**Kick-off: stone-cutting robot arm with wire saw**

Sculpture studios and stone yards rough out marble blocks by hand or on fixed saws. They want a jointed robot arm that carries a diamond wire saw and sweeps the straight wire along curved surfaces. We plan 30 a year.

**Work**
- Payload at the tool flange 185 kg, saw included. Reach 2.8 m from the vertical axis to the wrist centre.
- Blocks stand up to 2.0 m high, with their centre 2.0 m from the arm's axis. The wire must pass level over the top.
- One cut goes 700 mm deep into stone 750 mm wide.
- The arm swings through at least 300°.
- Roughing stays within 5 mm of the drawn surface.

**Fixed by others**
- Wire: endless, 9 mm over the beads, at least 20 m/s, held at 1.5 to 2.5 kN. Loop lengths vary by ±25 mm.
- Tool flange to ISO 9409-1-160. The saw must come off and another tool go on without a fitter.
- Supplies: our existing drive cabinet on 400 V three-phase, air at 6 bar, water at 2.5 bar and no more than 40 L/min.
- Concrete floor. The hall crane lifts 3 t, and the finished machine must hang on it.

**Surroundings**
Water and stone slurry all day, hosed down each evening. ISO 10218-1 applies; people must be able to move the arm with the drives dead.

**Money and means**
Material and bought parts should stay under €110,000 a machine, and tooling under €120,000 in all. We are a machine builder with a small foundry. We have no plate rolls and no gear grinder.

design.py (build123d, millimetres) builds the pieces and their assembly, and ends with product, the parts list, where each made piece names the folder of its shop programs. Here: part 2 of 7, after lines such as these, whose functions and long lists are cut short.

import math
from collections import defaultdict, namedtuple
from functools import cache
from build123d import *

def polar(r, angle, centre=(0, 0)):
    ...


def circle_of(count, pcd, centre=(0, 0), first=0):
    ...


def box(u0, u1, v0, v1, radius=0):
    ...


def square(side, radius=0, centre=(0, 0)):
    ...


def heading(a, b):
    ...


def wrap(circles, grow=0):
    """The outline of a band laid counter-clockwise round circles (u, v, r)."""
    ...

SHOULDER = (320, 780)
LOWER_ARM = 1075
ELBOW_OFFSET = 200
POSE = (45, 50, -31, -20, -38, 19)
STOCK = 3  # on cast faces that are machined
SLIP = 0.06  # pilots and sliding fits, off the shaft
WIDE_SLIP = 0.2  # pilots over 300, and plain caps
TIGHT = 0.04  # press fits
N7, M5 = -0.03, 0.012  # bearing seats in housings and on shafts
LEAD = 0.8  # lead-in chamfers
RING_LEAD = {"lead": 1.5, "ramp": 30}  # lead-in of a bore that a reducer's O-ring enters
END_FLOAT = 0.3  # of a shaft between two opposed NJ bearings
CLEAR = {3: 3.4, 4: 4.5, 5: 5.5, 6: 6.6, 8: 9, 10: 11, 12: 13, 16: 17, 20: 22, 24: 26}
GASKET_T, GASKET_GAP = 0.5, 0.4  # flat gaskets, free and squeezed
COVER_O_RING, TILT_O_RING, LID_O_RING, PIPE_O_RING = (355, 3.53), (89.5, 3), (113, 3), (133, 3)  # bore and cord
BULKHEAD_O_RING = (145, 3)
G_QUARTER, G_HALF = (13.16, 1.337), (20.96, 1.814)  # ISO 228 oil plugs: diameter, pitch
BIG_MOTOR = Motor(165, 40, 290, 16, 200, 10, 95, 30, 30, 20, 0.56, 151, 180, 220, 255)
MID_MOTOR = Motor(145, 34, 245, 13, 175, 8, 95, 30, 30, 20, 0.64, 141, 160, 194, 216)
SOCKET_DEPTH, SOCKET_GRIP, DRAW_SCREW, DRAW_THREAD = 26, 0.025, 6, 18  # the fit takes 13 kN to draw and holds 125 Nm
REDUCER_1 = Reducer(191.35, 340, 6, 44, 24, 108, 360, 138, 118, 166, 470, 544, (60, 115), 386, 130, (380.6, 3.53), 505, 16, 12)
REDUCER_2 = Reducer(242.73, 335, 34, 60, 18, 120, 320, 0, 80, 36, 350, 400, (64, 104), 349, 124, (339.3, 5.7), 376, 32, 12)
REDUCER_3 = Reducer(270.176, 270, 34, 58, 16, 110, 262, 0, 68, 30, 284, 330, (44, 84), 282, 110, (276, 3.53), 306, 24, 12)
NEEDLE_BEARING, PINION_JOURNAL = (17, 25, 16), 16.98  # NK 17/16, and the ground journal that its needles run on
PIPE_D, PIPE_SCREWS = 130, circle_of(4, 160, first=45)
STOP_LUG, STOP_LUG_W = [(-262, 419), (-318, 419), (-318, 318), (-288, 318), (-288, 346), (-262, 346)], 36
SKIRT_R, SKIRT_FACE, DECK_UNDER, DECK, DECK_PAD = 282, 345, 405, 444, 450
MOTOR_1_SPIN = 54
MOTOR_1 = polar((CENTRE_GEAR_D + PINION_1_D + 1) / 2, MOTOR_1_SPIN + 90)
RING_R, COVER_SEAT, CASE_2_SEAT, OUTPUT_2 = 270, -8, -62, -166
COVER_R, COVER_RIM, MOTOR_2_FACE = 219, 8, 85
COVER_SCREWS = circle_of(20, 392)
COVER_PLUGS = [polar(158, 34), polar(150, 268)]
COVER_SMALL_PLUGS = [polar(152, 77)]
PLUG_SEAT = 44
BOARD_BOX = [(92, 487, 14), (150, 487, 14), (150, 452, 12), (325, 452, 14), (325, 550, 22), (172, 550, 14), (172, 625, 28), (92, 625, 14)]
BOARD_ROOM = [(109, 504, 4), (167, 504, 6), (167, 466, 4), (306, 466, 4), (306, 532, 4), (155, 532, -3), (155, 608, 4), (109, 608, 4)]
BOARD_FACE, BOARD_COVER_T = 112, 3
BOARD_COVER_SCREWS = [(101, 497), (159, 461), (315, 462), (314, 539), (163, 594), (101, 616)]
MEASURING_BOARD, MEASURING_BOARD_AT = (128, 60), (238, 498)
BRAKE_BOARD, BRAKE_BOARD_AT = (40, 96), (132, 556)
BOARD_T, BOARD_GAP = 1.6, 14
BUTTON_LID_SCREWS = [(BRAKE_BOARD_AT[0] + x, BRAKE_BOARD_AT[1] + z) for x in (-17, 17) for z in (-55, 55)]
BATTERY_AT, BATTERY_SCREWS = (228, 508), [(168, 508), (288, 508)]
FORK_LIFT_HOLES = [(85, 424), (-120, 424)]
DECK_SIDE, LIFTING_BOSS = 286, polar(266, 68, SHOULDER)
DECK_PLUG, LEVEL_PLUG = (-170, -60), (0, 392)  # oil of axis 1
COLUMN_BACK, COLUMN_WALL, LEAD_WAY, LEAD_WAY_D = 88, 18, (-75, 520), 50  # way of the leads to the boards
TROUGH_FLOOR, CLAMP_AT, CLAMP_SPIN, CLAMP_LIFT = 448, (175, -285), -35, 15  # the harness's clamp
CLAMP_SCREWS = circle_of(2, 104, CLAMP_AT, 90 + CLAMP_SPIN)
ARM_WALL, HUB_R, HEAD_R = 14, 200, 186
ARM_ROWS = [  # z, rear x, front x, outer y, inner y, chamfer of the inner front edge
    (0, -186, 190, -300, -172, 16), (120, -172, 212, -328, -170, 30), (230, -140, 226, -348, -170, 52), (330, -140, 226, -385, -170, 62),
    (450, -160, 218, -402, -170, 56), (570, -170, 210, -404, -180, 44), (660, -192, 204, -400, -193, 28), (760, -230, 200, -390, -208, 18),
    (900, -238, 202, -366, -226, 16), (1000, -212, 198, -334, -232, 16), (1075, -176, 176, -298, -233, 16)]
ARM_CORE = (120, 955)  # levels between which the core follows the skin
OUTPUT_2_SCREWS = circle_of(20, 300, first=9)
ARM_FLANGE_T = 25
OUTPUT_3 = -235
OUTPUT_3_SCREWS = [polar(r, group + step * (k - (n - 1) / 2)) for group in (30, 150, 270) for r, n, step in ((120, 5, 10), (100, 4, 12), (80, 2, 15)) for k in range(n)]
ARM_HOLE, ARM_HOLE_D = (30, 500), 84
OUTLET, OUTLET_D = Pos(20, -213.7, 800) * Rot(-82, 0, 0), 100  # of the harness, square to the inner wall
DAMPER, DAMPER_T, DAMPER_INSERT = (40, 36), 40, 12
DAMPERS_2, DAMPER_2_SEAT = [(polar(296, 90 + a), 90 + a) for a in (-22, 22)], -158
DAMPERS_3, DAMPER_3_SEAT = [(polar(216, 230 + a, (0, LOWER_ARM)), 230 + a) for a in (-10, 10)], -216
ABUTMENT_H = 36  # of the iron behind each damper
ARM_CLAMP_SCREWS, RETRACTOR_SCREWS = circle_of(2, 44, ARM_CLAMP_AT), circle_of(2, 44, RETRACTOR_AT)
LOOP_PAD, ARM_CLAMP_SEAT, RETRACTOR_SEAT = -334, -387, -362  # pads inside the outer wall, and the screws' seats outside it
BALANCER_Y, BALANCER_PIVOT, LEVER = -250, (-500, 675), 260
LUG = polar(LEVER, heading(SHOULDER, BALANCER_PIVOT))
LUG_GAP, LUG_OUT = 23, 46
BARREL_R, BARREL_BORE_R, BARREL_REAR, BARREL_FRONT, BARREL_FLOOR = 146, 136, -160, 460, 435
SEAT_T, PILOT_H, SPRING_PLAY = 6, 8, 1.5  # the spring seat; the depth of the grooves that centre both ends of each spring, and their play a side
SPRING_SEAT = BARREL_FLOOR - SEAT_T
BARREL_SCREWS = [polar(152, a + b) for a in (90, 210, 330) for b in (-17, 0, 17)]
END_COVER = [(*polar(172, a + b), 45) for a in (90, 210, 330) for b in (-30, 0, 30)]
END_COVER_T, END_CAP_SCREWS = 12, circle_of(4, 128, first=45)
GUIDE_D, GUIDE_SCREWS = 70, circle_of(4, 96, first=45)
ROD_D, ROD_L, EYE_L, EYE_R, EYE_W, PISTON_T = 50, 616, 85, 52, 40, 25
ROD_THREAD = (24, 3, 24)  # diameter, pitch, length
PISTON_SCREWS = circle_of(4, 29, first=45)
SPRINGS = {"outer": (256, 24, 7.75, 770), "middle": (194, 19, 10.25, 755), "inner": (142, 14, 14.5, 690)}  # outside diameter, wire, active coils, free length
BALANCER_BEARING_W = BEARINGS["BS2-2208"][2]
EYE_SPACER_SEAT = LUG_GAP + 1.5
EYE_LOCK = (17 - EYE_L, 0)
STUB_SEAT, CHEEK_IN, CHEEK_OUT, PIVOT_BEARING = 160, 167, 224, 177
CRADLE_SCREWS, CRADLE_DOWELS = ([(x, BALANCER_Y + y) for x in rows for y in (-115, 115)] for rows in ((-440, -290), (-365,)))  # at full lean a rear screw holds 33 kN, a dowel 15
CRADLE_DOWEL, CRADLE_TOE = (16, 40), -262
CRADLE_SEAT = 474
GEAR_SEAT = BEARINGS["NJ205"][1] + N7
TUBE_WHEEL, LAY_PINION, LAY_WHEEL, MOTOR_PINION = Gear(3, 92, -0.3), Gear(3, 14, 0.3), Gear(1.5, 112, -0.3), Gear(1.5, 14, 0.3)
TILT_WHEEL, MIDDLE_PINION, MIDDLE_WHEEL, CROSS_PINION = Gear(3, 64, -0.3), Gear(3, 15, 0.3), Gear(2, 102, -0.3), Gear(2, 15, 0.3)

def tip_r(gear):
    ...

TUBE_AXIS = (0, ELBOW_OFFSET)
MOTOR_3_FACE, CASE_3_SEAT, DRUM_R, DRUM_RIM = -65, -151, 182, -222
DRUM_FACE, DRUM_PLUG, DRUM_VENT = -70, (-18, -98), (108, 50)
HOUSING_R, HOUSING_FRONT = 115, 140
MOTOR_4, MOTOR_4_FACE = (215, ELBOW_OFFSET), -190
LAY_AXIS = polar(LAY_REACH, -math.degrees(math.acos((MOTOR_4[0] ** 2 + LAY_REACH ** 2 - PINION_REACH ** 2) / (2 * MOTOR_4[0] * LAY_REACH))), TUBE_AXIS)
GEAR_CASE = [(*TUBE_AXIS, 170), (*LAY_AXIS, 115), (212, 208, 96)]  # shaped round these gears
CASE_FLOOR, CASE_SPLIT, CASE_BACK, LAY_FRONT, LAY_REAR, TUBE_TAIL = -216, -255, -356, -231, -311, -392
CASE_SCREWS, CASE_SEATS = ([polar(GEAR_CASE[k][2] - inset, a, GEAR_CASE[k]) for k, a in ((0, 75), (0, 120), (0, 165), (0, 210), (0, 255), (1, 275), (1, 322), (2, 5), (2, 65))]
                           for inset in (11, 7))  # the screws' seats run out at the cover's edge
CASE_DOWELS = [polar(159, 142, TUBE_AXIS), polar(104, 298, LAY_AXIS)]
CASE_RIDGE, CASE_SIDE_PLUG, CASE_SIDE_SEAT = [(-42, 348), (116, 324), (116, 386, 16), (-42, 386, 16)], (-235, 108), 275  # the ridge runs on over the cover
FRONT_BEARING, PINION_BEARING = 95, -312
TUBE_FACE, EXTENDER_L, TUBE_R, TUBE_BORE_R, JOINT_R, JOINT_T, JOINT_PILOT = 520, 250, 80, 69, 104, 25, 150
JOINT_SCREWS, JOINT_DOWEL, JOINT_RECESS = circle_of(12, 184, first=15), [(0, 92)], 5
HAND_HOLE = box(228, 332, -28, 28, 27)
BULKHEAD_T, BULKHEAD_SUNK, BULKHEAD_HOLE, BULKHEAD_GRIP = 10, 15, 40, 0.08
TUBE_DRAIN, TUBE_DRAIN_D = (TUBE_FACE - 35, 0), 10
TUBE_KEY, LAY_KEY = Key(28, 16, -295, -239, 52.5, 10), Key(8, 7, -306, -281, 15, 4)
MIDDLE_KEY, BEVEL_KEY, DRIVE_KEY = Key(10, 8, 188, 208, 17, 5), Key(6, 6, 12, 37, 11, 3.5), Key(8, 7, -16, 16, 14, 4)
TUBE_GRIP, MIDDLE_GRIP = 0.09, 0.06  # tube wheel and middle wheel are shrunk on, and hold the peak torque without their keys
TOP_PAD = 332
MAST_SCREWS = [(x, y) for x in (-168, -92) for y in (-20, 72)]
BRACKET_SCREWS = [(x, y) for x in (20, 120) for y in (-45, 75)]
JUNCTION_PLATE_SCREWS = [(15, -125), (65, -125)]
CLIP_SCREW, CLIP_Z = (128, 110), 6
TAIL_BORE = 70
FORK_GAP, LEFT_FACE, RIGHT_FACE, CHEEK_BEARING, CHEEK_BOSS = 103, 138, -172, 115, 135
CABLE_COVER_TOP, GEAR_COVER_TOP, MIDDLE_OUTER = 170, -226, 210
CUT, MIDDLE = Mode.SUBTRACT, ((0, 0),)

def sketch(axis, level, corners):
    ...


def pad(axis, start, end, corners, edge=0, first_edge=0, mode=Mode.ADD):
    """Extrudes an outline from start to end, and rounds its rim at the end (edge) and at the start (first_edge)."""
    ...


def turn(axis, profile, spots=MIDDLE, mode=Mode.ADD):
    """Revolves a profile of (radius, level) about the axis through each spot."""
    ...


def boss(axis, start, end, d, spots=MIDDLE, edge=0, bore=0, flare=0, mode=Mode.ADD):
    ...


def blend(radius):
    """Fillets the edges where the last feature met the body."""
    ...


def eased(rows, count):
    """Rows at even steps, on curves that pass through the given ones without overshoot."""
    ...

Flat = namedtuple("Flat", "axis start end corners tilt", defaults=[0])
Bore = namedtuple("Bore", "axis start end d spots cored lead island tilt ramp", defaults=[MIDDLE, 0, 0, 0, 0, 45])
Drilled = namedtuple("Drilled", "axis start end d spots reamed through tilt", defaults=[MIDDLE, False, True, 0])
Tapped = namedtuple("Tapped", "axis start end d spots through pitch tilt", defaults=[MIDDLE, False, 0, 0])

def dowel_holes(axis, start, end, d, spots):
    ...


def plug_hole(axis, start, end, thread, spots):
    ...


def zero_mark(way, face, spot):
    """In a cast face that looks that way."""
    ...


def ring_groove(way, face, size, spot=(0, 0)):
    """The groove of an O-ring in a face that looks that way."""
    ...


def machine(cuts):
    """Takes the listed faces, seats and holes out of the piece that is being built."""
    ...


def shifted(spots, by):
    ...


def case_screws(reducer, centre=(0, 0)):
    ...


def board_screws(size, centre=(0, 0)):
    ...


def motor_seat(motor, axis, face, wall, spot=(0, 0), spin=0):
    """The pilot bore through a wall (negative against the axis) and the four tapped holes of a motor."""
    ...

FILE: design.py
# ================================================================ frame
def lug_outline(centre, angle, root, tip, width):
    """A stop lug that stands out radially."""
    return [(*polar(across, angle + 90, polar(r, angle, centre)), 6) for r, across in ((root, -width * 0.8), (tip, -width / 2), (tip, width / 2), (root, width * 0.8))]


@cache
def frame_skin():
    with BuildPart() as p:
        turn("Y", [(0, 0), (232, 0, 12), (RING_R, -48, 70), (RING_R, -146, 18), (0, -146)], [SHOULDER])
        columns = [(DECK_UNDER, 330, 40), (470, 402, 22), (545, 474, 2), (630, 530, -14), (720, 560, -30)]  # z, front, left
        loft([sketch("Z", z, [(COLUMN_BACK, -152, 14), (x, -152, 14), (x, y, 85), (COLUMN_BACK, y, 24)]) for z, x, y in columns])
        pad("Y", -140, -382, [(120, DECK_UNDER), (290, DECK_UNDER, 30), (518, 606, 120), (538, 690, 9), (514, 690, 9), (470, 620, 150), (400, 575, 150), (120, 470, 20)], edge=6)  # cable trough
        turn("Z", [(0, SKIRT_FACE - STOCK), (SKIRT_R - 6, SKIRT_FACE - STOCK), (SKIRT_R - 6, DECK_UNDER - 4), (SKIRT_R, DECK_UNDER - 4), (SKIRT_R, DECK + 2, 24), (0, DECK + 2)])
        boss("Z", SKIRT_FACE - STOCK, DECK_UNDER, 26, circle_of(32, 2 * SKIRT_R - 28))
        pad("Z", DECK_UNDER, DECK, [(135, DECK_SIDE - 3, 10), (-228, DECK_SIDE - 3, 20), (-285, 20, 60), (-472, -90, 40), (-472, -410, 40), (-250, -410, 80), (-60, -262, 80), (135, -200, 10)], edge=6)
        boss("Y", DECK_SIDE - 20, DECK_SIDE + STOCK, 36, FORK_LIFT_HOLES)
        pad("Z", DECK - 10, DECK_PAD + STOCK, [(*corner, 14) for corner in circle_of(4, 238, MOTOR_1, 45 + MOTOR_1_SPIN)])
        boss("Z", DECK - 10, DECK_PAD - 1, 168)
        boss("Z", DECK - 10, DECK_PAD + STOCK, 52, CRADLE_SCREWS + CRADLE_DOWELS)
        pad("Y", -30, BOARD_FACE + STOCK, BOARD_BOX)
        for angle in (-28, 188):
            pad("Y", -100, -150, lug_outline(SHOULDER, angle, 250, 314, 26), edge=4, first_edge=4)
        boss("Y", -108, -32, 48, [LIFTING_BOSS], edge=6)  # lifting boss
        pad("X", -STOP_LUG_W / 2, STOP_LUG_W / 2, STOP_LUG, edge=3, first_edge=3)  # meets the stop pin
    return p.part


@cache
def frame_room():
    with BuildPart() as p:
        lip, pipe = REDUCER_1.spigot_d / 2 - STOCK, PIPE_D / 2 + 3
        turn("Z", [(0, 300), (lip, 300), (lip, 364), (236, 364, 8), (236, 422, 14), (pipe, 422), (pipe, 480), (0, 480)])
        boss("Z", 400, 480, BIG_MOTOR.spigot - 2 * STOCK, [MOTOR_1])
        lip = REDUCER_2.spigot_d / 2 - STOCK
        turn("Y", [(0, 40), (224, 40), (224, COVER_SEAT + STOCK), (lip, COVER_SEAT + STOCK), (lip, CASE_2_SEAT - STOCK), (246, CASE_2_SEAT - STOCK, 14), (246, -156), (0, -156)], [SHOULDER])
        pad("Y", -154, -358, [(100, TROUGH_FLOOR), (300, TROUGH_FLOOR, 20), (368, 505), (560, 505), (560, 720), (100, 720)], edge=10)
        pad("Y", -132, -24, [(COLUMN_BACK + COLUMN_WALL, 450, 12), (280, 450, 12), (300, 428, 12), (328, 428, 12), (408, 514, 8), (200, 530, 40), (COLUMN_BACK + COLUMN_WALL, 600, 8)], edge=7, first_edge=7)
        pad("Y", -50, BOARD_FACE + 30, BOARD_ROOM)
        boss("X", 70, 130, LEAD_WAY_D, [LEAD_WAY])
    return p.part


FRAME_CUTS = [
    Bore("Z", SKIRT_FACE - STOCK, SKIRT_FACE, 572, cored=376),
    Bore("Z", SKIRT_FACE, 365, REDUCER_1.spigot_d, cored=REDUCER_1.spigot_d - 2 * STOCK, **RING_LEAD),
    Tapped("Z", SKIRT_FACE, SKIRT_FACE + 26, 12, case_screws(REDUCER_1)),
    Bore("Z", DECK_PAD + STOCK, DECK_PAD, 236, [MOTOR_1], 84),
    Bore("Z", DECK_PAD + STOCK, DECK_PAD, 66, CRADLE_SCREWS + CRADLE_DOWELS),
    Tapped("Z", DECK_PAD, DECK_PAD - 32, 16, CRADLE_SCREWS),
    dowel_holes("Z", DECK_PAD, DECK_PAD - CRADLE_DOWEL[1] / 2, CRADLE_DOWEL[0], CRADLE_DOWELS),
    *motor_seat(BIG_MOTOR, "Z", DECK_PAD, -30, MOTOR_1, MOTOR_1_SPIN),
    Bore("Z", DECK + 2, DECK + 1, 32, [DECK_PLUG]),
    plug_hole("Z", DECK + 1, 422, G_HALF, [DECK_PLUG]),
    Bore("Z", 422, 436, 160, cored=PIPE_D + 6, lead=LEAD),
    Bore("Y", CASE_2_SEAT - STOCK, CASE_2_SEAT, 410, [SHOULDER], 340),
    Bore("Y", CASE_2_SEAT, COVER_SEAT + STOCK + 1, REDUCER_2.spigot_d, [SHOULDER], REDUCER_2.spigot_d - 2 * STOCK, **RING_LEAD),
    Tapped("Y", CASE_2_SEAT, CASE_2_SEAT + 21, 12, case_screws(REDUCER_2, SHOULDER)),
    Bore("Y", COVER_SEAT + STOCK, COVER_SEAT, 442, [SHOULDER], 340),
    Tapped("Y", COVER_SEAT, COVER_SEAT - 16, 8, shifted(COVER_SCREWS, SHOULDER)),
    Flat("Y", BOARD_FACE + STOCK, BOARD_FACE - GASKET_GAP, box(75, 345, 451, 642, 28)),
    Tapped("Y", BOARD_FACE - GASKET_GAP, BOARD_FACE - 12, 5, BOARD_COVER_SCREWS),
    Tapped("Y", -32, -60, 16, [LIFTING_BOSS]),
    Bore("Y", DECK_SIDE + STOCK, DECK_SIDE, 44, FORK_LIFT_HOLES),
    Tapped("Y", DECK_SIDE, DECK_SIDE - 26, 16, FORK_LIFT_HOLES),
    Tapped("Y", DECK_SIDE - 3, DECK_SIDE - 17, 8, [(x, 424) for x in (15, -18, -51)]),
]
FRAME_HOLES = [Tapped("Z", TROUGH_FLOOR, TROUGH_FLOOR - 14, 8, CLAMP_SCREWS), plug_hole("X", -SKIRT_R, -235, G_QUARTER, [LEVEL_PLUG]), zero_mark("+Z", SHOULDER[1] + RING_R, (SHOULDER[0], -122))]


def make_frame():
    with BuildPart() as p:
        add(frame_skin())
        add(frame_room(), mode=CUT)
        machine(FRAME_CUTS + FRAME_HOLES)
    return p.part


@cache
def shoulder_cover_skin():
    with BuildPart() as p:
        turn("Y", [(0, COVER_SEAT - 6 - STOCK), (COVER_R + 1, COVER_SEAT - 6 - STOCK), (COVER_R, COVER_RIM + STOCK, 4), (180, COVER_RIM + STOCK, 20), (112, 50, 60), (0, 56)])
        loft([sketch("Y", 20, square(184, 26)), sketch("Y", MOTOR_2_FACE + STOCK, square(168, 14))])
        blend(10)
        boss("Y", 5, PLUG_SEAT + STOCK, 34, COVER_PLUGS, flare=2)
        boss("Y", 5, PLUG_SEAT - 10 + STOCK, 24, COVER_SMALL_PLUGS, flare=2)
    return p.part


@cache
def shoulder_cover_room():
    neck = BIG_MOTOR.spigot / 2 - STOCK
    with BuildPart() as p:
        turn("Y", [(0, -50), (164, -50), (162, 2, 10), (104, 36, 40), (66, 42, 14), (60, 66, 8), (neck, 66), (neck, 120), (0, 120)])
    return p.part


SHOULDER_COVER_CUTS = [
    Bore("Y", COVER_SEAT - 6 - STOCK, COVER_SEAT - 6, 450, cored=320),
    Bore("Y", COVER_SEAT - 6, COVER_SEAT, 450, island=REDUCER_2.spigot_d - WIDE_SLIP),
    ring_groove("-Y", COVER_SEAT, COVER_O_RING),
    Flat("Y", MOTOR_2_FACE + STOCK, MOTOR_2_FACE, square(210, 42)),
    *motor_seat(BIG_MOTOR, "Y", MOTOR_2_FACE, -21),
    Bore("Y", COVER_RIM + STOCK, COVER_RIM, 18, COVER_SCREWS),
    Drilled("Y", COVER_RIM, COVER_SEAT, CLEAR[8], COVER_SCREWS),
    Bore("Y", PLUG_SEAT + STOCK, PLUG_SEAT, 38, COVER_PLUGS),
    plug_hole("Y", PLUG_SEAT, COVER_SEAT - 6, G_HALF, COVER_PLUGS),
    Bore("Y", PLUG_SEAT - 10 + STOCK, PLUG_SEAT - 10, 27, COVER_SMALL_PLUGS),
    plug_hole("Y", PLUG_SEAT - 10, 0, G_QUARTER, COVER_SMALL_PLUGS),
]


def make_shoulder_cover():
    with BuildPart() as p:
        add(shoulder_cover_skin())
        add(shoulder_cover_room(), mode=CUT)
        machine(SHOULDER_COVER_CUTS)
    return p.part


BOARD_POSTS = board_screws(MEASURING_BOARD, MEASURING_BOARD_AT) + board_screws(BRAKE_BOARD, BRAKE_BOARD_AT)
BOARD_COVER_CUTS = [Tapped("Z", BOARD_COVER_T, 0, 3, BOARD_POSTS + BUTTON_LID_SCREWS + BATTERY_SCREWS, through=True)]


def make_board_cover():
    with BuildPart() as p:
        pad("Z", 0, BOARD_COVER_T, BOARD_BOX)
        boss("Z", 0, BOARD_COVER_T, CLEAR[5], BOARD_COVER_SCREWS, mode=CUT)
        pad("Z", 0, BOARD_COVER_T, shifted(box(-17, 17, -24, 24, 5), BRAKE_BOARD_AT), mode=CUT)  # over the brake buttons
        boss("Z", 0, BOARD_COVER_T, 10, [BATTERY_AT], mode=CUT)
        machine(BOARD_COVER_CUTS)
    return p.part


def gasket(outline, opening, d, holes):
    """Lies under a cover, round its screws of size d"""
    with BuildPart() as p:
        pad("Z", 0, GASKET_T, outline)
        pad("Z", 0, GASKET_T, opening, mode=CUT)
        boss("Z", 0, GASKET_T, CLEAR[d], holes, mode=CUT)
    return p.part


def make_board_gasket():
    return gasket(BOARD_BOX, BOARD_ROOM, 5, BOARD_COVER_SCREWS)


def make_button_lid():
    """Shuts the brake release buttons in, 4 clear of their tips; it comes off only with a key."""
    with BuildPart() as p:
        pad("Z", 0, BOARD_COVER_T, shifted(box(-25, 25, -63, 63, 10), BRAKE_BOARD_AT))
        boss("Z", 0, BOARD_COVER_T, CLEAR[3], BUTTON_LID_SCREWS, mode=CUT)
    return p.part


def board(size):
    with BuildPart() as p:
        with BuildSketch():
            Rectangle(*size)
            with Locations(board_screws(size)):
                Circle(1.6, mode=CUT)
        extrude(amount=BOARD_T)
    return p.part


def make_measuring_board():
    return board(MEASURING_BOARD)


def make_brake_board():
    return board(BRAKE_BOARD)


# ================================================================ lower arm
def arm_section(z, rear, front, outer, inner, bevel, wall=0):
    rear, front, outer, inner = rear + wall, front - wall, outer + wall, inner - wall
    depth = inner - outer
    return sketch("Z", z, [(rear, outer, 0.26 * depth), (front, outer, 0.26 * depth), (front, inner - bevel, 0.5 * bevel), (front - bevel, inner, 0.5 * bevel), (rear, inner, 0.13 * depth)])


def lug_ears(start, end):
    pad("Y", start, end, wrap([(*LUG, 50), (LUG[0] * 0.45, LUG[1] * 0.45, 105)]), edge=4, first_edge=4)


def by_dampers(dampers, corners):
    """An outline at each damper of a pair, from corners of (how far behind it, how far outward, radius)."""
    return [[(*polar(behind, angle + side * 90, polar(out, angle, spot)), r) for behind, out, r in corners] for (spot, angle), side in zip(dampers, (1, -1))]


def damper_seats(dampers, level):
    return [Flat("Y", level + ABUTMENT_H, level, outline) for outline in by_dampers(dampers, box(-36, DAMPER[0] / 2, -38, 38, 11))]


@cache
def lower_arm_skin():
    with BuildPart() as p:
        loft([arm_section(*row) for row in eased(ARM_ROWS, 19)])
        turn("Y", [(0, OUTPUT_2 + 6 + STOCK), (186, OUTPUT_2 + 6 + STOCK), (HUB_R, -176, 12), (HUB_R, -314, 6), (0, -314)])
        turn("Y", [(0, OUTPUT_3 + 8 + STOCK), (166, OUTPUT_3 + 8 + STOCK), (HEAD_R, -238, 14), (HEAD_R, -306, 26), (0, -306)], [(0, LOWER_ARM)])
        for side in (1, -1):
            lug_ears(BALANCER_Y + side * LUG_GAP, BALANCER_Y + side * (LUG_OUT + STOCK))
        pad("Y", -195, -164, [(-58, 548, 11), (118, 568, 11), (115, 592, 11), (-61, 572, 11)], edge=8)
        boss("Y", -200, DAMPER_2_SEAT + STOCK, 56, [spot for spot, _ in DAMPERS_2], flare=8)
        boss("Y", -245, DAMPER_3_SEAT + STOCK, 52, [spot for spot, _ in DAMPERS_3], flare=5)
        for dampers, root, level, back in ((DAMPERS_2, -192, DAMPER_2_SEAT, 60), (DAMPERS_3, -240, DAMPER_3_SEAT, 46)):
            for outline in by_dampers(dampers, box(DAMPER[0] / 2 - STOCK, back, -20, 22, 4)):
                pad("Y", root, level + ABUTMENT_H, outline)
    return p.part


@cache
def lower_arm_room():
    with BuildPart() as p:
        loft([arm_section(*row, wall=ARM_WALL) for row in eased(ARM_ROWS, 19)])
        for level, keep in zip(ARM_CORE, (Keep.TOP, Keep.BOTTOM)):
            split(bisect_by=Plane.XY.offset(level), keep=keep)
        boss("Y", -150, OUTPUT_2 - ARM_FLANGE_T - STOCK, 380, mode=CUT)
        boss("Y", -200, OUTPUT_3 - ARM_FLANGE_T - STOCK, 310, [(0, LOWER_ARM)], mode=CUT)
        boss("Y", -150, -196, 44, [spot for spot, _ in DAMPERS_2], edge=6, mode=CUT)
        boss("Y", -200, -252, 40, [spot for spot, _ in DAMPERS_3], edge=6, mode=CUT)
        boss("Y", -400, LOOP_PAD, 24, ARM_CLAMP_SCREWS + RETRACTOR_SCREWS, flare=4, mode=CUT)
        turn("Y", [(0, -120), (104, -120), (104, OUTPUT_2 - ARM_FLANGE_T - STOCK), (184, OUTPUT_2 - ARM_FLANGE_T - STOCK, 8), (187, -420), (0, -420)])
        turn("Y", [(0, OUTPUT_3 - ARM_FLANGE_T - STOCK), (150, OUTPUT_3 - ARM_FLANGE_T - STOCK, 8), (156, -420), (0, -420)], [(0, LOWER_ARM)])
        boss("Y", -140, -230, ARM_HOLE_D, [ARM_HOLE])
        with Locations(OUTLET):
            Cylinder(OUTLET_D / 2, 90)
    return p.part


LOWER_ARM_CUTS = [
    Bore("Y", OUTPUT_2 + 6 + STOCK, OUTPUT_2 + 6, 386, cored=200),
    Bore("Y", OUTPUT_2 + 6, OUTPUT_2, REDUCER_2.out_d, cored=204, lead=LEAD),
    Drilled("Y", OUTPUT_2, OUTPUT_2 - ARM_FLANGE_T - STOCK, CLEAR[16], OUTPUT_2_SCREWS),
    Bore("Y", OUTPUT_3 + 8 + STOCK, OUTPUT_3 + 8, 344, [(0, LOWER_ARM)]),
    Bore("Y", OUTPUT_3 + 8, OUTPUT_3, REDUCER_3.out_d, [(0, LOWER_ARM)], lead=LEAD),
    Bore("Y", OUTPUT_3, OUTPUT_3 - 5, 96, circle_of(3, 136, (0, LOWER_ARM), 90) + [(0, LOWER_ARM)]),
    Drilled("Y", OUTPUT_3, OUTPUT_3 - ARM_FLANGE_T - STOCK, CLEAR[12], shifted(OUTPUT_3_SCREWS, (0, LOWER_ARM))),
    *damper_seats(DAMPERS_2, DAMPER_2_SEAT),
    Tapped("Y", DAMPER_2_SEAT, DAMPER_2_SEAT - 21, 12, [spot for spot, _ in DAMPERS_2]),
    *damper_seats(DAMPERS_3, DAMPER_3_SEAT),
    Tapped("Y", DAMPER_3_SEAT, DAMPER_3_SEAT - 21, 12, [spot for spot, _ in DAMPERS_3]),
    Bore("Y", OUTPUT_2 - ARM_FLANGE_T - STOCK, OUTPUT_2 - ARM_FLANGE_T, 340, cored=204),
    Bore("Y", OUTPUT_3 - ARM_FLANGE_T - STOCK, OUTPUT_3 - ARM_FLANGE_T, 276, [(0, LOWER_ARM)]),
    Bore("Y", BALANCER_Y - LUG_OUT - STOCK, BALANCER_Y - LUG_OUT, 64, [LUG]),
    Bore("Y", BALANCER_Y - LUG_OUT, BALANCER_Y - LUG_GAP + 1, 48, [LUG], lead=LEAD),
    Bore("Y", BALANCER_Y + LUG_GAP, BALANCER_Y + EYE_SPACER_SEAT, 47.5, [LUG]),
    Bore("Y", BALANCER_Y + EYE_SPACER_SEAT, BALANCER_Y + LUG_GAP + 6, 40, [LUG]),
    Tapped("Y", BALANCER_Y + LUG_GAP + 6, BALANCER_Y + LUG_OUT + STOCK, 16, [LUG], through=True),
    *[cut for level, spots in ((ARM_CLAMP_SEAT, ARM_CLAMP_SCREWS), (RETRACTOR_SEAT, RETRACTOR_SCREWS))
      for cut in (Bore("Y", level - 18, level, 16, spots), Drilled("Y", level, LOOP_PAD, CLEAR[8], spots))],
]
LOWER_ARM_MARKS = [zero_mark("+Y", -170, (0, RING_R + 12)), zero_mark("+X", HEAD_R, (-258, LOWER_ARM))]


def make_lower_arm():
    with BuildPart() as p:
        add(lower_arm_skin())
        add(lower_arm_room(), mode=CUT)
        machine(LOWER_ARM_CUTS + LOWER_ARM_MARKS)
    return p.part


# ================================================================ balancer, along x from its pivots
@cache
def cradle_skin():
    with BuildPart() as p:
        pad("Z", DECK_PAD - STOCK, CRADLE_SEAT + STOCK, box(-470, CRADLE_TOE, BALANCER_Y - CHEEK_IN - 28, BALANCER_Y + CHEEK_IN + 28, 10), edge=6)
        cheek = [(-500, DECK_PAD - STOCK), (CRADLE_TOE + 10, DECK_PAD - STOCK), (CRADLE_TOE + 10, 490, 20), (-420, 610, 120), (-440, 741, 62), (-566, 741, 62), (-566, 630, 80), (-512, 560, 60)]
        for side in (1, -1):
            pad("Y", BALANCER_Y + side * CHEEK_IN, BALANCER_Y + side * (CHEEK_IN + 32), cheek, edge=2.5, first_edge=2.5)
            boss("Y", BALANCER_Y + side * (CHEEK_IN + 20), BALANCER_Y + side * (CHEEK_OUT + STOCK), 108, [BALANCER_PIVOT], flare=5)
    return p.part


@cache
def cradle_room():
    with BuildPart() as p:
        boss("Y", BALANCER_Y - 250, BALANCER_Y + 250, 70, [BALANCER_PIVOT])
    return p.part


CRADLE_CUTS = [
    Flat("Z", DECK_PAD - STOCK, DECK_PAD, box(-525, CRADLE_TOE + 35, BALANCER_Y - CHEEK_OUT, BALANCER_Y + CHEEK_OUT, 42)),
    Drilled("Z", DECK_PAD, CRADLE_SEAT + STOCK, CLEAR[16], CRADLE_SCREWS),
    Drilled("Z", DECK_PAD, CRADLE_SEAT + STOCK, CRADLE_DOWEL[0], CRADLE_DOWELS, reamed=True),
    Bore("Z", CRADLE_SEAT + STOCK, CRADLE_SEAT, 34, CRADLE_SCREWS),
    *[cut for s in (1, -1) for cut in (Bore("Y", BALANCER_Y + s * (CHEEK_OUT + STOCK), BALANCER_Y + s * CHEEK_OUT, 120, [BALANCER_PIVOT], 66),
                                       Bore("Y", BALANCER_Y + s * CHEEK_OUT, BALANCER_Y + s * PIVOT_BEARING, 80 + N7, [BALANCER_PIVOT], 70, LEAD))],
]


def make_cradle():
    with BuildPart() as p:
        add(cradle_skin())
        add(cradle_room(), mode=CUT)
        machine(CRADLE_CUTS)
    return p.part


@cache
def balancer_housing_skin():
    with BuildPart() as p:
        turn("X", [(0, BARREL_REAR), (BARREL_R, BARREL_REAR), (BARREL_R, BARREL_FRONT - 12, 22), (66, BARREL_FRONT - 6, 8), (62, BARREL_FRONT + STOCK), (0, BARREL_FRONT + STOCK)])
        pad("X", BARREL_REAR - STOCK, BARREL_REAR + 30, END_COVER, edge=10)
        for side in (1, -1):
            boss("Y", side * 110, side * (STUB_SEAT + 5 + STOCK), 82, flare=14)
            blend(8)
        pad("Y", -9, 9, [(130, BARREL_R - 8), (220, BARREL_R - 8), (198, BARREL_R + 28, 12), (152, BARREL_R + 28, 12)], edge=3, first_edge=3)  # lifting eye
        blend(5)
    return p.part


@cache
def balancer_housing_room():
    with BuildPart() as p:
        neck = GUIDE_D / 2 - STOCK
        turn("X", [(0, -200), (BARREL_BORE_R, -200), (BARREL_BORE_R, BARREL_FLOOR, 3), (neck, BARREL_FLOOR), (neck, 500), (0, 500)])
    return p.part

BALANCER_HOUSING_CUTS = [
    Bore("X", BARREL_REAR - STOCK, BARREL_REAR, 350, cored=2 * BARREL_BORE_R - 10),
    Tapped("X", BARREL_REAR, BARREL_REAR + 21, 10, BARREL_SCREWS),
    Bore("X", BARREL_FRONT + STOCK, BARREL_FRONT, 136, cored=60),
    Bore("X", BARREL_FRONT, BARREL_FLOOR - 1, GUIDE_D, cored=GUIDE_D - 2 * STOCK, lead=LEAD),
    Tapped("X", BARREL_FRONT, BARREL_FRONT - 15, 8, GUIDE_SCREWS),
    *[cut for s in (1, -1) for cut in (Bore("Y", s * (STUB_SEAT + 5 + STOCK), s * (STUB_SEAT + 5), 96), Bore("Y", s * (STUB_SEAT + 5), s * STUB_SEAT, 60, lead=LEAD),
                                       Tapped("Y", s * STUB_SEAT, s * (BARREL_BORE_R - 3), 16, through=True))],
    Drilled("Y", 9, -9, 14, [(175, BARREL_R + 13)]),
]


def make_balancer_housing():
    with BuildPart() as p:
        add(balancer_housing_skin())
        add(balancer_housing_room(), mode=CUT)
        machine(BALANCER_HOUSING_CUTS)
    return p.part


END_COVER_CUTS = [Tapped("Z", 0, END_COVER_T, 6, END_CAP_SCREWS, through=True)]


def make_end_cover():
    with BuildPart() as p:
        pad("Z", 0, END_COVER_T, END_COVER)
        boss("Z", 0, END_COVER_T, CLEAR[10], BARREL_SCREWS, mode=CUT)
        boss("Z", 0, END_COVER_T, 90, mode=CUT)
        machine(END_COVER_CUTS)
    return p.part


END_CAP = [(0, 14), (36, 14), (48, 0), (74, 0), (74, 5, -1), (54, 5), (40, 19, 6), (0, 19)]
END_CAP_CUTS = [Drilled("Z", 5, 0, CLEAR[6], END_CAP_SCREWS), Drilled("Z", 19, 14, 4)]  # with the breather hole
GUIDE = [(ROD_D / 2, -110, -LEAD), ((GUIDE_D - SLIP) / 2, -110, -3), ((GUIDE_D - SLIP) / 2, 0), (58, 0), (58, 12, -1), (ROD_D / 2, 12, -LEAD)]
GUIDE_CUTS = [Drilled("Z", 12, 0, CLEAR[8], GUIDE_SCREWS)]
ROD = [(0, 0), ((ROD_D - 0.08) / 2, 0, -1), ((ROD_D - 0.08) / 2, ROD_L, -1.5), (10, ROD_L), (10, ROD_L + 6), (ROD_THREAD[0] / 2, ROD_L + 6),
       (ROD_THREAD[0] / 2, ROD_L + 6 + ROD_THREAD[2], -2), (0, ROD_L + 6 + ROD_THREAD[2])]
ROD_CUTS = [Tapped("Z", 0, 24, 10, PISTON_SCREWS)]
OUTER_SPRING_R, PILOT_R = SPRINGS["outer"][0] / 2, SPRINGS["outer"][0] / 2 - SPRINGS["outer"][1] - SPRING_PLAY
PISTON = [(0, 0), (OUTER_SPRING_R, 0, -8), (OUTER_SPRING_R, PISTON_T, -1), (PILOT_R, PISTON_T), (PILOT_R, PISTON_T + PILOT_H, -1.5), (ROD_D / 2, PISTON_T + PILOT_H, -LEAD), (ROD_D / 2, 20), (0, 20)]
SEAT_PLATE = [(GUIDE_D / 2, 0, -LEAD), (OUTER_SPRING_R, 0, -LEAD), (OUTER_SPRING_R, SEAT_T, -LEAD), (PILOT_R, SEAT_T), (PILOT_R, SEAT_T + PILOT_H, -1.5), (GUIDE_D / 2, SEAT_T + PILOT_H, -LEAD)]
PISTON_GROOVES, SEAT_GROOVES = ([Bore("Z", floor + PILOT_H, floor, d + 2 * SPRING_PLAY, island=d - 2 * (wire + SPRING_PLAY)) for d, wire, *_ in (SPRINGS["middle"], SPRINGS["inner"])] for floor in (PISTON_T, SEAT_T))
PISTON_CUTS = [Drilled("Z", 0, 20, CLEAR[10], PISTON_SCREWS)]
STUB_SHOULDER = PIVOT_BEARING - STUB_SEAT
STUB_L, EYE_RACE = STUB_SHOULDER + BALANCER_BEARING_W - 0.5, BALANCER_BEARING_W / 2
PIVOT_STUB = [(8.5, 0), (30 - SLIP / 2, 0, -LEAD), (30 - SLIP / 2, 12), (25, STUB_SHOULDER), (20 + M5 / 2, STUB_SHOULDER), (20 + M5 / 2, STUB_L, -LEAD), (8.5, STUB_L)]
# The pin's screw clamps the bearing's inner ring and the spacer against the inner lug.
EYE_PIN = [(8.5, -LUG_OUT), (24 - SLIP / 2, -LUG_OUT, -LEAD), (24 - SLIP / 2, -EYE_RACE), (20 + M5 / 2, -EYE_RACE), (20 + M5 / 2, EYE_RACE + 0.5), (20 - SLIP / 2, EYE_RACE + 2.5),
           (20 - SLIP / 2, LUG_GAP + 5.5, -LEAD), (8.5, LUG_GAP + 5.5)]
EYE_SPACER = box(20.1, 23.6, EYE_RACE, EYE_SPACER_SEAT)


def turned(profile, cuts=()):
    with BuildPart() as p:
        turn("Z", profile)
        machine(cuts)
    return p.part


def make_end_cap():
    return turned(END_CAP, END_CAP_CUTS)


def make_rod_guide():
    return turned(GUIDE, GUIDE_CUTS)


def make_balancer_rod():
    return turned(ROD, ROD_CUTS)


def make_piston():
    return turned(PISTON, PISTON_GROOVES + PISTON_CUTS)


def make_spring_seat():
    return turned(SEAT_PLATE, SEAT_GROOVES)


def make_pivot_stub():
    return turned(PIVOT_STUB)


def make_eye_pin():
    return turned(EYE_PIN)


def make_eye_spacer():
    return turned(EYE_SPACER)


ROD_EYE = [(-EYE_L, -25, 3), (-EYE_R, -25, 20), (-28, -EYE_R, EYE_R), (EYE_R, -EYE_R, EYE_R), (EYE_R, EYE_R, EYE_R), (-28, EYE_R, EYE_R), (-EYE_R, 25, 20), (-EYE_L, 25, 3)]
ROD_EYE_CUTS = [Bore("Z", EYE_W / 2, -EYE_W / 2 - 0.5, 70), Bore("Z", EYE_W / 2, -EYE_RACE, 80 + N7, cored=70, lead=LEAD), Tapped("X", -EYE_L, -EYE_L + 32, ROD_THREAD[0])]
ROD_EYE_HOLES = [Tapped("Z", EYE_W / 2, ROD_THREAD[0] / 2 - 2, 8, [EYE_LOCK], through=True), *[Tapped("Y", side * EYE_R, side * 39, 6, through=True) for side in (1, -1)]]  # set screw; grease in and out


def make_rod_eye():
    with BuildPart() as p:
        pad("Z", -EYE_W / 2, EYE_W / 2, ROD_EYE)
        machine(ROD_EYE_CUTS + ROD_EYE_HOLES)
    return p.part


def eye_place(angle):
    return polar(LEVER, heading(SHOULDER, BALANCER_PIVOT) - angle, SHOULDER)


def eye_reach(angle):
    return math.dist(eye_place(angle), BALANCER_PIVOT)


PISTON_X = eye_reach(POSE[1]) - EYE_L - ROD_L - 20
SPRING_FITTED = SPRING_SEAT - PISTON_X - PISTON_T


def spring(outside, wire, *_):
    return turned(box(outside / 2 - wire, outside / 2, 0, SPRING_FITTED))


def make_outer_spring():
    return spring(*SPRINGS["outer"])


def make_middle_spring():
    return spring(*SPRINGS["middle"])


def make_inner_spring():
    return spring(*SPRINGS["inner"])


# ================================================================ elbow housing and axis 4
@cache
def elbow_housing_skin():
    with BuildPart() as p:
        turn("X", [(0, -200), (HOUSING_R, -200), (HOUSING_R, 112, 30), (108, HOUSING_FRONT + STOCK), (0, HOUSING_FRONT + STOCK)], [TUBE_AXIS])
        turn("Y", [(0, DRUM_FACE), (DRUM_R, DRUM_FACE, 30), (DRUM_R, DRUM_RIM, 5), (0, DRUM_RIM)])
        blend(24)
        pad("X", CASE_SPLIT - STOCK, MOTOR_4_FACE - 4, wrap(GEAR_CASE), edge=14)
        blend(12)
        pad("X", CASE_FLOOR + 4, MOTOR_4_FACE + STOCK, square(148, 14, MOTOR_4))
        pad("Y", -85, MOTOR_3_FACE + STOCK, box(-85, 85, -142, 84, 14))
        pad("Z", 255, TOP_PAD + STOCK, box(0, 136, -62, 92, 16))
        blend(24)
        pad("Z", 255, TOP_PAD + STOCK, box(-184, -76, -36, 88, 16))
        pad("X", CASE_SPLIT + 1, MOTOR_4_FACE - 10, CASE_RIDGE, edge=8)
        boss("Y", CASE_SIDE_SEAT - 27, CASE_SIDE_SEAT, 26, [CASE_SIDE_PLUG], edge=2)
        for angle in (-38, 28):
            pad("Y", -150, -214, lug_outline((0, 0), angle, 172, 236, 28), edge=4, first_edge=4)
    return p.part


@cache
def elbow_housing_room():
    with BuildPart() as p:
        pad("X", -300, CASE_FLOOR - STOCK, wrap(GEAR_CASE, -22), edge=5)
        boss("X", CASE_FLOOR, LAY_FRONT, 80, [LAY_AXIS], flare=3, mode=CUT)
        boss("X", LAY_FRONT - 1, LAY_FRONT + 18, 44, [LAY_AXIS], edge=2.5)
        turn("X", [(0, -230), (76, -230), (76, -178), (99, -165, 10), (99, 66, 10), (88, 80), (88, 190), (0, 190)], [TUBE_AXIS])
        boss("X", -230, -150, MID_MOTOR.spigot - 2 * STOCK, [MOTOR_4])
        lip, neck = REDUCER_3.spigot_d / 2 - STOCK, BIG_MOTOR.spigot / 2 - STOCK
        turn("Y", [(0, -260), (169, -260), (169, CASE_3_SEAT - STOCK), (lip, CASE_3_SEAT - STOCK), (lip, -98, 10), (neck, -92), (neck, -30), (0, -30)])
    return p.part


ELBOW_HOUSING_CUTS = [
    Bore("Y", CASE_3_SEAT - STOCK, CASE_3_SEAT, 336, cored=272),
    Bore("Y", CASE_3_SEAT, CASE_3_SEAT + 29, REDUCER_3.spigot_d, cored=REDUCER_3.spigot_d - 2 * STOCK, **RING_LEAD),
    Tapped("Y", CASE_3_SEAT, CASE_3_SEAT + 21, 12, case_screws(REDUCER_3)),
    Flat("Y", MOTOR_3_FACE + STOCK, MOTOR_3_FACE, box(-120, 120, -170, 84.5, 34)),
    *motor_seat(BIG_MOTOR, "Y", MOTOR_3_FACE, -30),
    Tapped("Y", MOTOR_3_FACE, MOTOR_3_FACE - 16, 8, JUNCTION_PLATE_SCREWS),
    plug_hole("Y", MOTOR_3_FACE, -98, G_HALF, [DRUM_PLUG]),
    Flat("X", CASE_SPLIT - STOCK, CASE_SPLIT, wrap(GEAR_CASE, 15)),
    Bore("X", CASE_FLOOR - STOCK, CASE_FLOOR + 22, 165 + N7, [TUBE_AXIS], 152, LEAD),
    Bore("X", LAY_FRONT, LAY_FRONT + 15, GEAR_SEAT, [LAY_AXIS], 43, LEAD),
    Tapped("X", CASE_SPLIT, CASE_SPLIT + 18, 8, CASE_SCREWS),
    dowel_holes("X", CASE_SPLIT, CASE_SPLIT + 12, 8, CASE_DOWELS),
    Bore("X", HOUSING_FRONT + STOCK, HOUSING_FRONT, 226, [TUBE_AXIS], 170),
    Bore("X", HOUSING_FRONT, FRONT_BEARING, 190 + N7, [TUBE_AXIS], 176, LEAD),
    Flat("X", MOTOR_4_FACE + STOCK, MOTOR_4_FACE, square(180, 34, MOTOR_4)),
    *motor_seat(MID_MOTOR, "X", MOTOR_4_FACE, -31, MOTOR_4),
    Flat("Z", TOP_PAD + STOCK, TOP_PAD, box(-186, 160, -90, 125, 34)),
    Tapped("Z", TOP_PAD, TOP_PAD - 12, 8, MAST_SCREWS + BRACKET_SCREWS),
]
ELBOW_HOUSING_HOLES = [plug_hole("Y", DRUM_FACE, -98, G_QUARTER, [DRUM_VENT]), plug_hole("Y", CASE_SIDE_SEAT, CASE_SIDE_SEAT - 44, G_QUARTER, [CASE_SIDE_PLUG]),
                       zero_mark("+X", DRUM_R, (DRUM_RIM + 10, 0)), zero_mark("-Y", -HOUSING_R, (104, ELBOW_OFFSET))]


def make_elbow_housing():
    with BuildPart() as p:
        add(elbow_housing_skin())
        add(elbow_housing_room(), mode=CUT)
        machine(ELBOW_HOUSING_CUTS + ELBOW_HOUSING_HOLES)
    return p.part


GEAR_COVER_FACE, GEAR_COVER_SEAT = CASE_SPLIT - GASKET_GAP, CASE_SPLIT - 65
GEAR_COVER_PLUGS = [(215, 250), *circle_of(2, 244, TUBE_AXIS, 90)]  # level, fill and drain


@cache
def gear_cover_skin():
    with BuildPart() as p:
        pad("X", GEAR_COVER_FACE + STOCK, CASE_BACK, wrap(GEAR_CASE), edge=30)
        boss("X", CASE_BACK + 10, TUBE_TAIL - STOCK, 150, [TUBE_AXIS], edge=8, flare=30)
        blend(12)
        pad("X", GEAR_COVER_FACE - 1, CASE_BACK + 18, CASE_RIDGE, edge=8)
    return p.part


@cache
def gear_cover_room():
    with BuildPart() as p:
        pad("X", CASE_SPLIT + 40, CASE_BACK + 14, wrap(GEAR_CASE, -22), edge=14)
        turn("X", [(0, -330), (88, -330), (62, -374), (49, -374), (49, -430), (0, -430)], [TUBE_AXIS])
        boss("X", CASE_BACK, LAY_REAR + STOCK, 80, [LAY_AXIS], flare=5, mode=CUT)
        boss("X", CASE_BACK, PINION_BEARING + STOCK, 44, [MOTOR_4], flare=5, mode=CUT)
    return p.part


GEAR_COVER_CUTS = [
    Flat("X", GEAR_COVER_FACE + STOCK, GEAR_COVER_FACE, wrap(GEAR_CASE, 15)),
    Bore("X", LAY_REAR + STOCK, LAY_REAR, 90, [LAY_AXIS]),
    Bore("X", LAY_REAR, LAY_REAR - 15 - END_FLOAT, GEAR_SEAT, [LAY_AXIS], lead=LEAD),
    Bore("X", LAY_REAR - 15 - END_FLOAT, LAY_REAR - 17, 42, [LAY_AXIS]),
    Bore("X", PINION_BEARING + STOCK, PINION_BEARING, 52, [MOTOR_4]),
    Bore("X", PINION_BEARING, PINION_BEARING - NEEDLE_BEARING[2], NEEDLE_BEARING[1] + N7, [MOTOR_4], lead=LEAD),
    Bore("X", PINION_BEARING - NEEDLE_BEARING[2], PINION_BEARING - NEEDLE_BEARING[2] - DRAW_SCREW - 4, 20, [MOTOR_4]),
    dowel_holes("X", GEAR_COVER_FACE, CASE_SPLIT - 14, 8, CASE_DOWELS),
    Bore("X", TUBE_TAIL - STOCK, TUBE_TAIL, 170, [TUBE_AXIS], 90),
    Bore("X", TUBE_TAIL, TUBE_TAIL + 14, 110, [TUBE_AXIS], 98, LEAD),
    Bore("X", CASE_BACK, GEAR_COVER_SEAT, 22, CASE_SEATS),
    Drilled("X", GEAR_COVER_SEAT, CASE_SPLIT, CLEAR[8], CASE_SCREWS),
    Bore("X", CASE_BACK, CASE_BACK + 1, 30, GEAR_COVER_PLUGS),
    plug_hole("X", CASE_BACK + 1, CASE_BACK + 15, G_HALF, GEAR_COVER_PLUGS),
    Tapped("X", CASE_BACK, CASE_BACK + 12, 6, [CLIP_SCREW]),
]


def make_gear_cover():
    with BuildPart() as p:
        add(gear_cover_skin())
        add(gear_cover_room(), mode=CUT)
        machine(GEAR_COVER_CUTS)
    return p.part


def make_gear_gasket():
    return gasket(wrap(GEAR_CASE), wrap(GEAR_CASE, -22), 8, CASE_SCREWS + CASE_DOWELS)


# The lock nut bears straight on the rear bearing's inner ring. It is set to 2 kN of preload by the tube's drag before the wheel is shrunk on against its own shoulder, 2 clear of the nut.
NUT_THREAD, NUT_D, NUT_T = (115, 2, -237, -220), 150, 19  # KM23: diameter, pitch, from, to
WHEEL_SHOULDER, WHEEL_SEAT_R = NUT_THREAD[2], TUBE_KEY.shaft_r + TUBE_GRIP / 2
TUBE_JOURNALS = [(45, TUBE_TAIL, -1.5), (45, -298), (WHEEL_SEAT_R, -298, -LEAD), (WHEEL_SEAT_R, WHEEL_SHOULDER), (NUT_THREAD[0] / 2, WHEEL_SHOULDER, -1.5), (NUT_THREAD[0] / 2, NUT_THREAD[3]),
                 (NUT_THREAD[0] / 2 - NUT_THREAD[1], NUT_THREAD[3]), (NUT_THREAD[0] / 2 - NUT_THREAD[1], CASE_FLOOR + 1), (60 + M5 / 2, CASE_FLOOR + 1, -LEAD),
                 (60 + M5 / 2, 70), (70 + M5 / 2, 90), (70 + M5 / 2, FRONT_BEARING + 24), (75, FRONT_BEARING + 24, -1.5), (75, 144), (101, 144)]


def screw_flange(face):
    """The thin flange at the front of the tube and of the extender, as cast."""
    return [(TUBE_R, face - JOINT_T - STOCK), (JOINT_R, face - JOINT_T - STOCK), (JOINT_R, face + STOCK), (0, face + STOCK)]


def tapped_flange(face):
    """The thick, flared flange at the rear of the extender, as cast."""
    return [(0, face - 4 - STOCK), (JOINT_R, face - 4 - STOCK), (JOINT_R, face + 42, 14), (TUBE_R, face + 64, 30)]


def flange_back(face):
    """What the lathe takes off behind a thin flange, for the screws' washers."""
    return [(TUBE_R + 1, face - JOINT_T - STOCK), (JOINT_R + 1, face - JOINT_T - STOCK), (JOINT_R + 1, face - JOINT_T), (TUBE_R + 1, face - JOINT_T)]


def screw_flange_cuts(face, recess):
    return [Bore("X", face + STOCK, face, 220, cored=130), Bore("X", face, face - recess, JOINT_PILOT, cored=2 * TUBE_BORE_R, lead=LEAD),
            Drilled("X", face, face - JOINT_T, CLEAR[12], JOINT_SCREWS), dowel_holes("X", face, face - 14, 10, JOINT_DOWEL)]


def tapped_flange_cuts(face):
    return [Bore("X", face - 4 - STOCK, face - 4, 220, cored=130), Bore("X", face - 4, face, 220, island=JOINT_PILOT - SLIP),
            Tapped("X", face, face + 27, 12, JOINT_SCREWS), dowel_holes("X", face, face + 12, 10, JOINT_DOWEL)]


@cache
def forearm_tube_skin():
    with BuildPart() as p:
        turn("X", [(0, TUBE_TAIL), (48, TUBE_TAIL), (48, -304), (55.5, -301), (55.5, -243), (60.5, -240), (60.5, -221), (63, -218), (63, 66), (73, 86), (73, 112), (78, 116), (78, 144), (100, 146),
                   (100, 305, 40), (TUBE_R, 345, 40), *screw_flange(TUBE_FACE)])
    return p.part


@cache
def forearm_tube_room():
    with BuildPart() as p:
        turn("X", [(0, -450), (TAIL_BORE / 2, -450), (TAIL_BORE / 2, -200, 40), (47, -160, 40), (47, 120, 40), (88, 175, 20), (88, 298, 30), (TUBE_BORE_R, 338, 40), (TUBE_BORE_R, 580), (0, 580)])
        pad("Y", 30, 130, HAND_HOLE)
    return p.part


FOREARM_TUBE_CUTS = [*screw_flange_cuts(TUBE_FACE, BULKHEAD_SUNK),
                     Flat("Y", TUBE_KEY.shaft_r + 0.5, TUBE_KEY.shaft_r - TUBE_KEY.sunk, box(TUBE_KEY.start, TUBE_KEY.end, -TUBE_KEY.width / 2, TUBE_KEY.width / 2, TUBE_KEY.width / 2)),
                     *[Drilled(axis, side * TUBE_R, side * (TUBE_BORE_R - 2), TUBE_DRAIN_D, [TUBE_DRAIN]) for axis in "YZ" for side in (1, -1)],
                     zero_mark("-Y", -100, (156, 0))]


def make_forearm_tube():
    with BuildPart() as p:
        add(forearm_tube_skin())
        add(forearm_tube_room(), mode=CUT)
        turn("X", [(30, TUBE_TAIL - 1), (30, TUBE_TAIL), *TUBE_JOURNALS, (101, TUBE_TAIL - 1)], mode=CUT)
        turn("X", flange_back(TUBE_FACE), mode=CUT)
        machine(FOREARM_TUBE_CUTS)
    return p.part


BULKHEAD_R = (JOINT_PILOT + BULKHEAD_GRIP) / 2
BULKHEAD = [(BULKHEAD_HOLE / 2, 0, -LEAD), (BULKHEAD_R, 0, -LEAD), (BULKHEAD_R, 2.9), (BULKHEAD_O_RING[0] / 2, 2.9), (BULKHEAD_O_RING[0] / 2, 7.1), (BULKHEAD_R, 7.1),
            (BULKHEAD_R, BULKHEAD_T, -LEAD), (BULKHEAD_HOLE / 2, BULKHEAD_T, -LEAD)]


def make_bulkhead():
    return turned(BULKHEAD)


@cache
def extender_skin():
    with BuildPart() as p:
        turn("X", tapped_flange(0) + screw_flange(EXTENDER_L))
    return p.part


@cache
def extender_room():
    with BuildPart() as p:
        boss("X", -60, EXTENDER_L + 60, 2 * TUBE_BORE_R)
    return p.part


EXTENDER_CUTS = tapped_flange_cuts(0) + screw_flange_cuts(EXTENDER_L, JOINT_RECESS) + [Drilled("Y", 100, 93, 5, [(36, 35)], through=False)]


def make_extender():
    with BuildPart() as p:
        add(extender_skin())
        add(extender_room(), mode=CUT)
        turn("X", flange_back(EXTENDER_L), mode=CUT)
        machine(EXTENDER_CUTS)
    return p.part


# The teeth are hobbed with stock and case-hardened; then the journals or the bore are ground, and from them the flanks, to ISO 1328 grade 5.
# Gears lie along z at the levels that they have in their case. Wheels: gear, teeth from and to, key, turned profile.
Toothed = namedtuple("Toothed", "gear start end key profile")


def wheel_blank(gear, start, end, key, hub_r, hub_start, hub_end):
    bore, tip = key.shaft_r, tip_r(gear)
    before = [(hub_r, hub_start), (hub_r, start)] if hub_start < start else []
    after = [(hub_r, end), (hub_r, hub_end)] if hub_end > end else []
    return Toothed(gear, start, end, key, [(bore, hub_start, -LEAD), *before, (tip, start), (tip, end), *after, (bore, hub_end, -LEAD)])


def stepped(*steps, leads=(LEAD, LEAD)):
    """A solid shaft's profile from (diameter, from, to), with a lead-in at both ends."""
    side = [(d / 2, level) for d, start, end in steps for level in (start, end)]
    return [(0, side[0][1]), (*side[0], -leads[0]), *side[1:-1], (*side[-1], -leads[1]), (0, side[-1][1])]


PINION_TIP, PINION_NECK, PINION_END = PINION_BEARING - NEEDLE_BEARING[2] - 1, MOTOR_4_FACE - MID_MOTOR.nose - 1, MOTOR_4_FACE - MID_MOTOR.nose + SOCKET_DEPTH
TUBE_WHEEL_BLANK = wheel_blank(TUBE_WHEEL, WHEEL_SHOULDER - 40, WHEEL_SHOULDER, TUBE_KEY, 71, WHEEL_SHOULDER - 60, WHEEL_SHOULDER)
LAY_WHEEL_BLANK = wheel_blank(LAY_WHEEL, -308, -286, LAY_KEY, 26, -308, -280)
MIDDLE_WHEEL_BLANK = wheel_blank(MIDDLE_WHEEL, 189, 208, MIDDLE_KEY, 30, 186, 208)
LAYSHAFT = Toothed(LAY_PINION, -280, -234, LAY_KEY, stepped((25 + M5, LAY_REAR - 15, LAY_REAR), (30 + TIGHT, LAY_REAR, -280), (2 * tip_r(LAY_PINION), -280, -234), (32, -234, LAY_FRONT), (25 + M5, LAY_FRONT, LAY_FRONT + 14)))
AXIS_4_PINION = Toothed(MOTOR_PINION, -310, -284, None, stepped((PINION_JOURNAL, PINION_TIP, -310), (2 * tip_r(MOTOR_PINION), -310, -284), (17.5, -284, -268), (26, -268, PINION_NECK),
                                                                (MID_MOTOR.socket + SOCKET_GRIP, PINION_NECK, PINION_END)))
AXIS_4_PINION_HOLES = [Drilled("Z", end, (PINION_TIP + PINION_END) / 2, CLEAR[DRAW_SCREW]) for end in (PINION_TIP, PINION_END)]
MIDDLE_SHAFT = Toothed(MIDDLE_PINION, 137, 186, MIDDLE_KEY, stepped((25 + M5, CHEEK_BOSS - 15, CHEEK_BOSS), (32, CHEEK_BOSS, 137), (2 * tip_r(MIDDLE_PINION), 137, 186),
                                                                    (2 * MIDDLE_KEY.shaft_r + MIDDLE_GRIP, 186, MIDDLE_OUTER), (25 + M5, MIDDLE_OUTER, MIDDLE_OUTER + 15)))
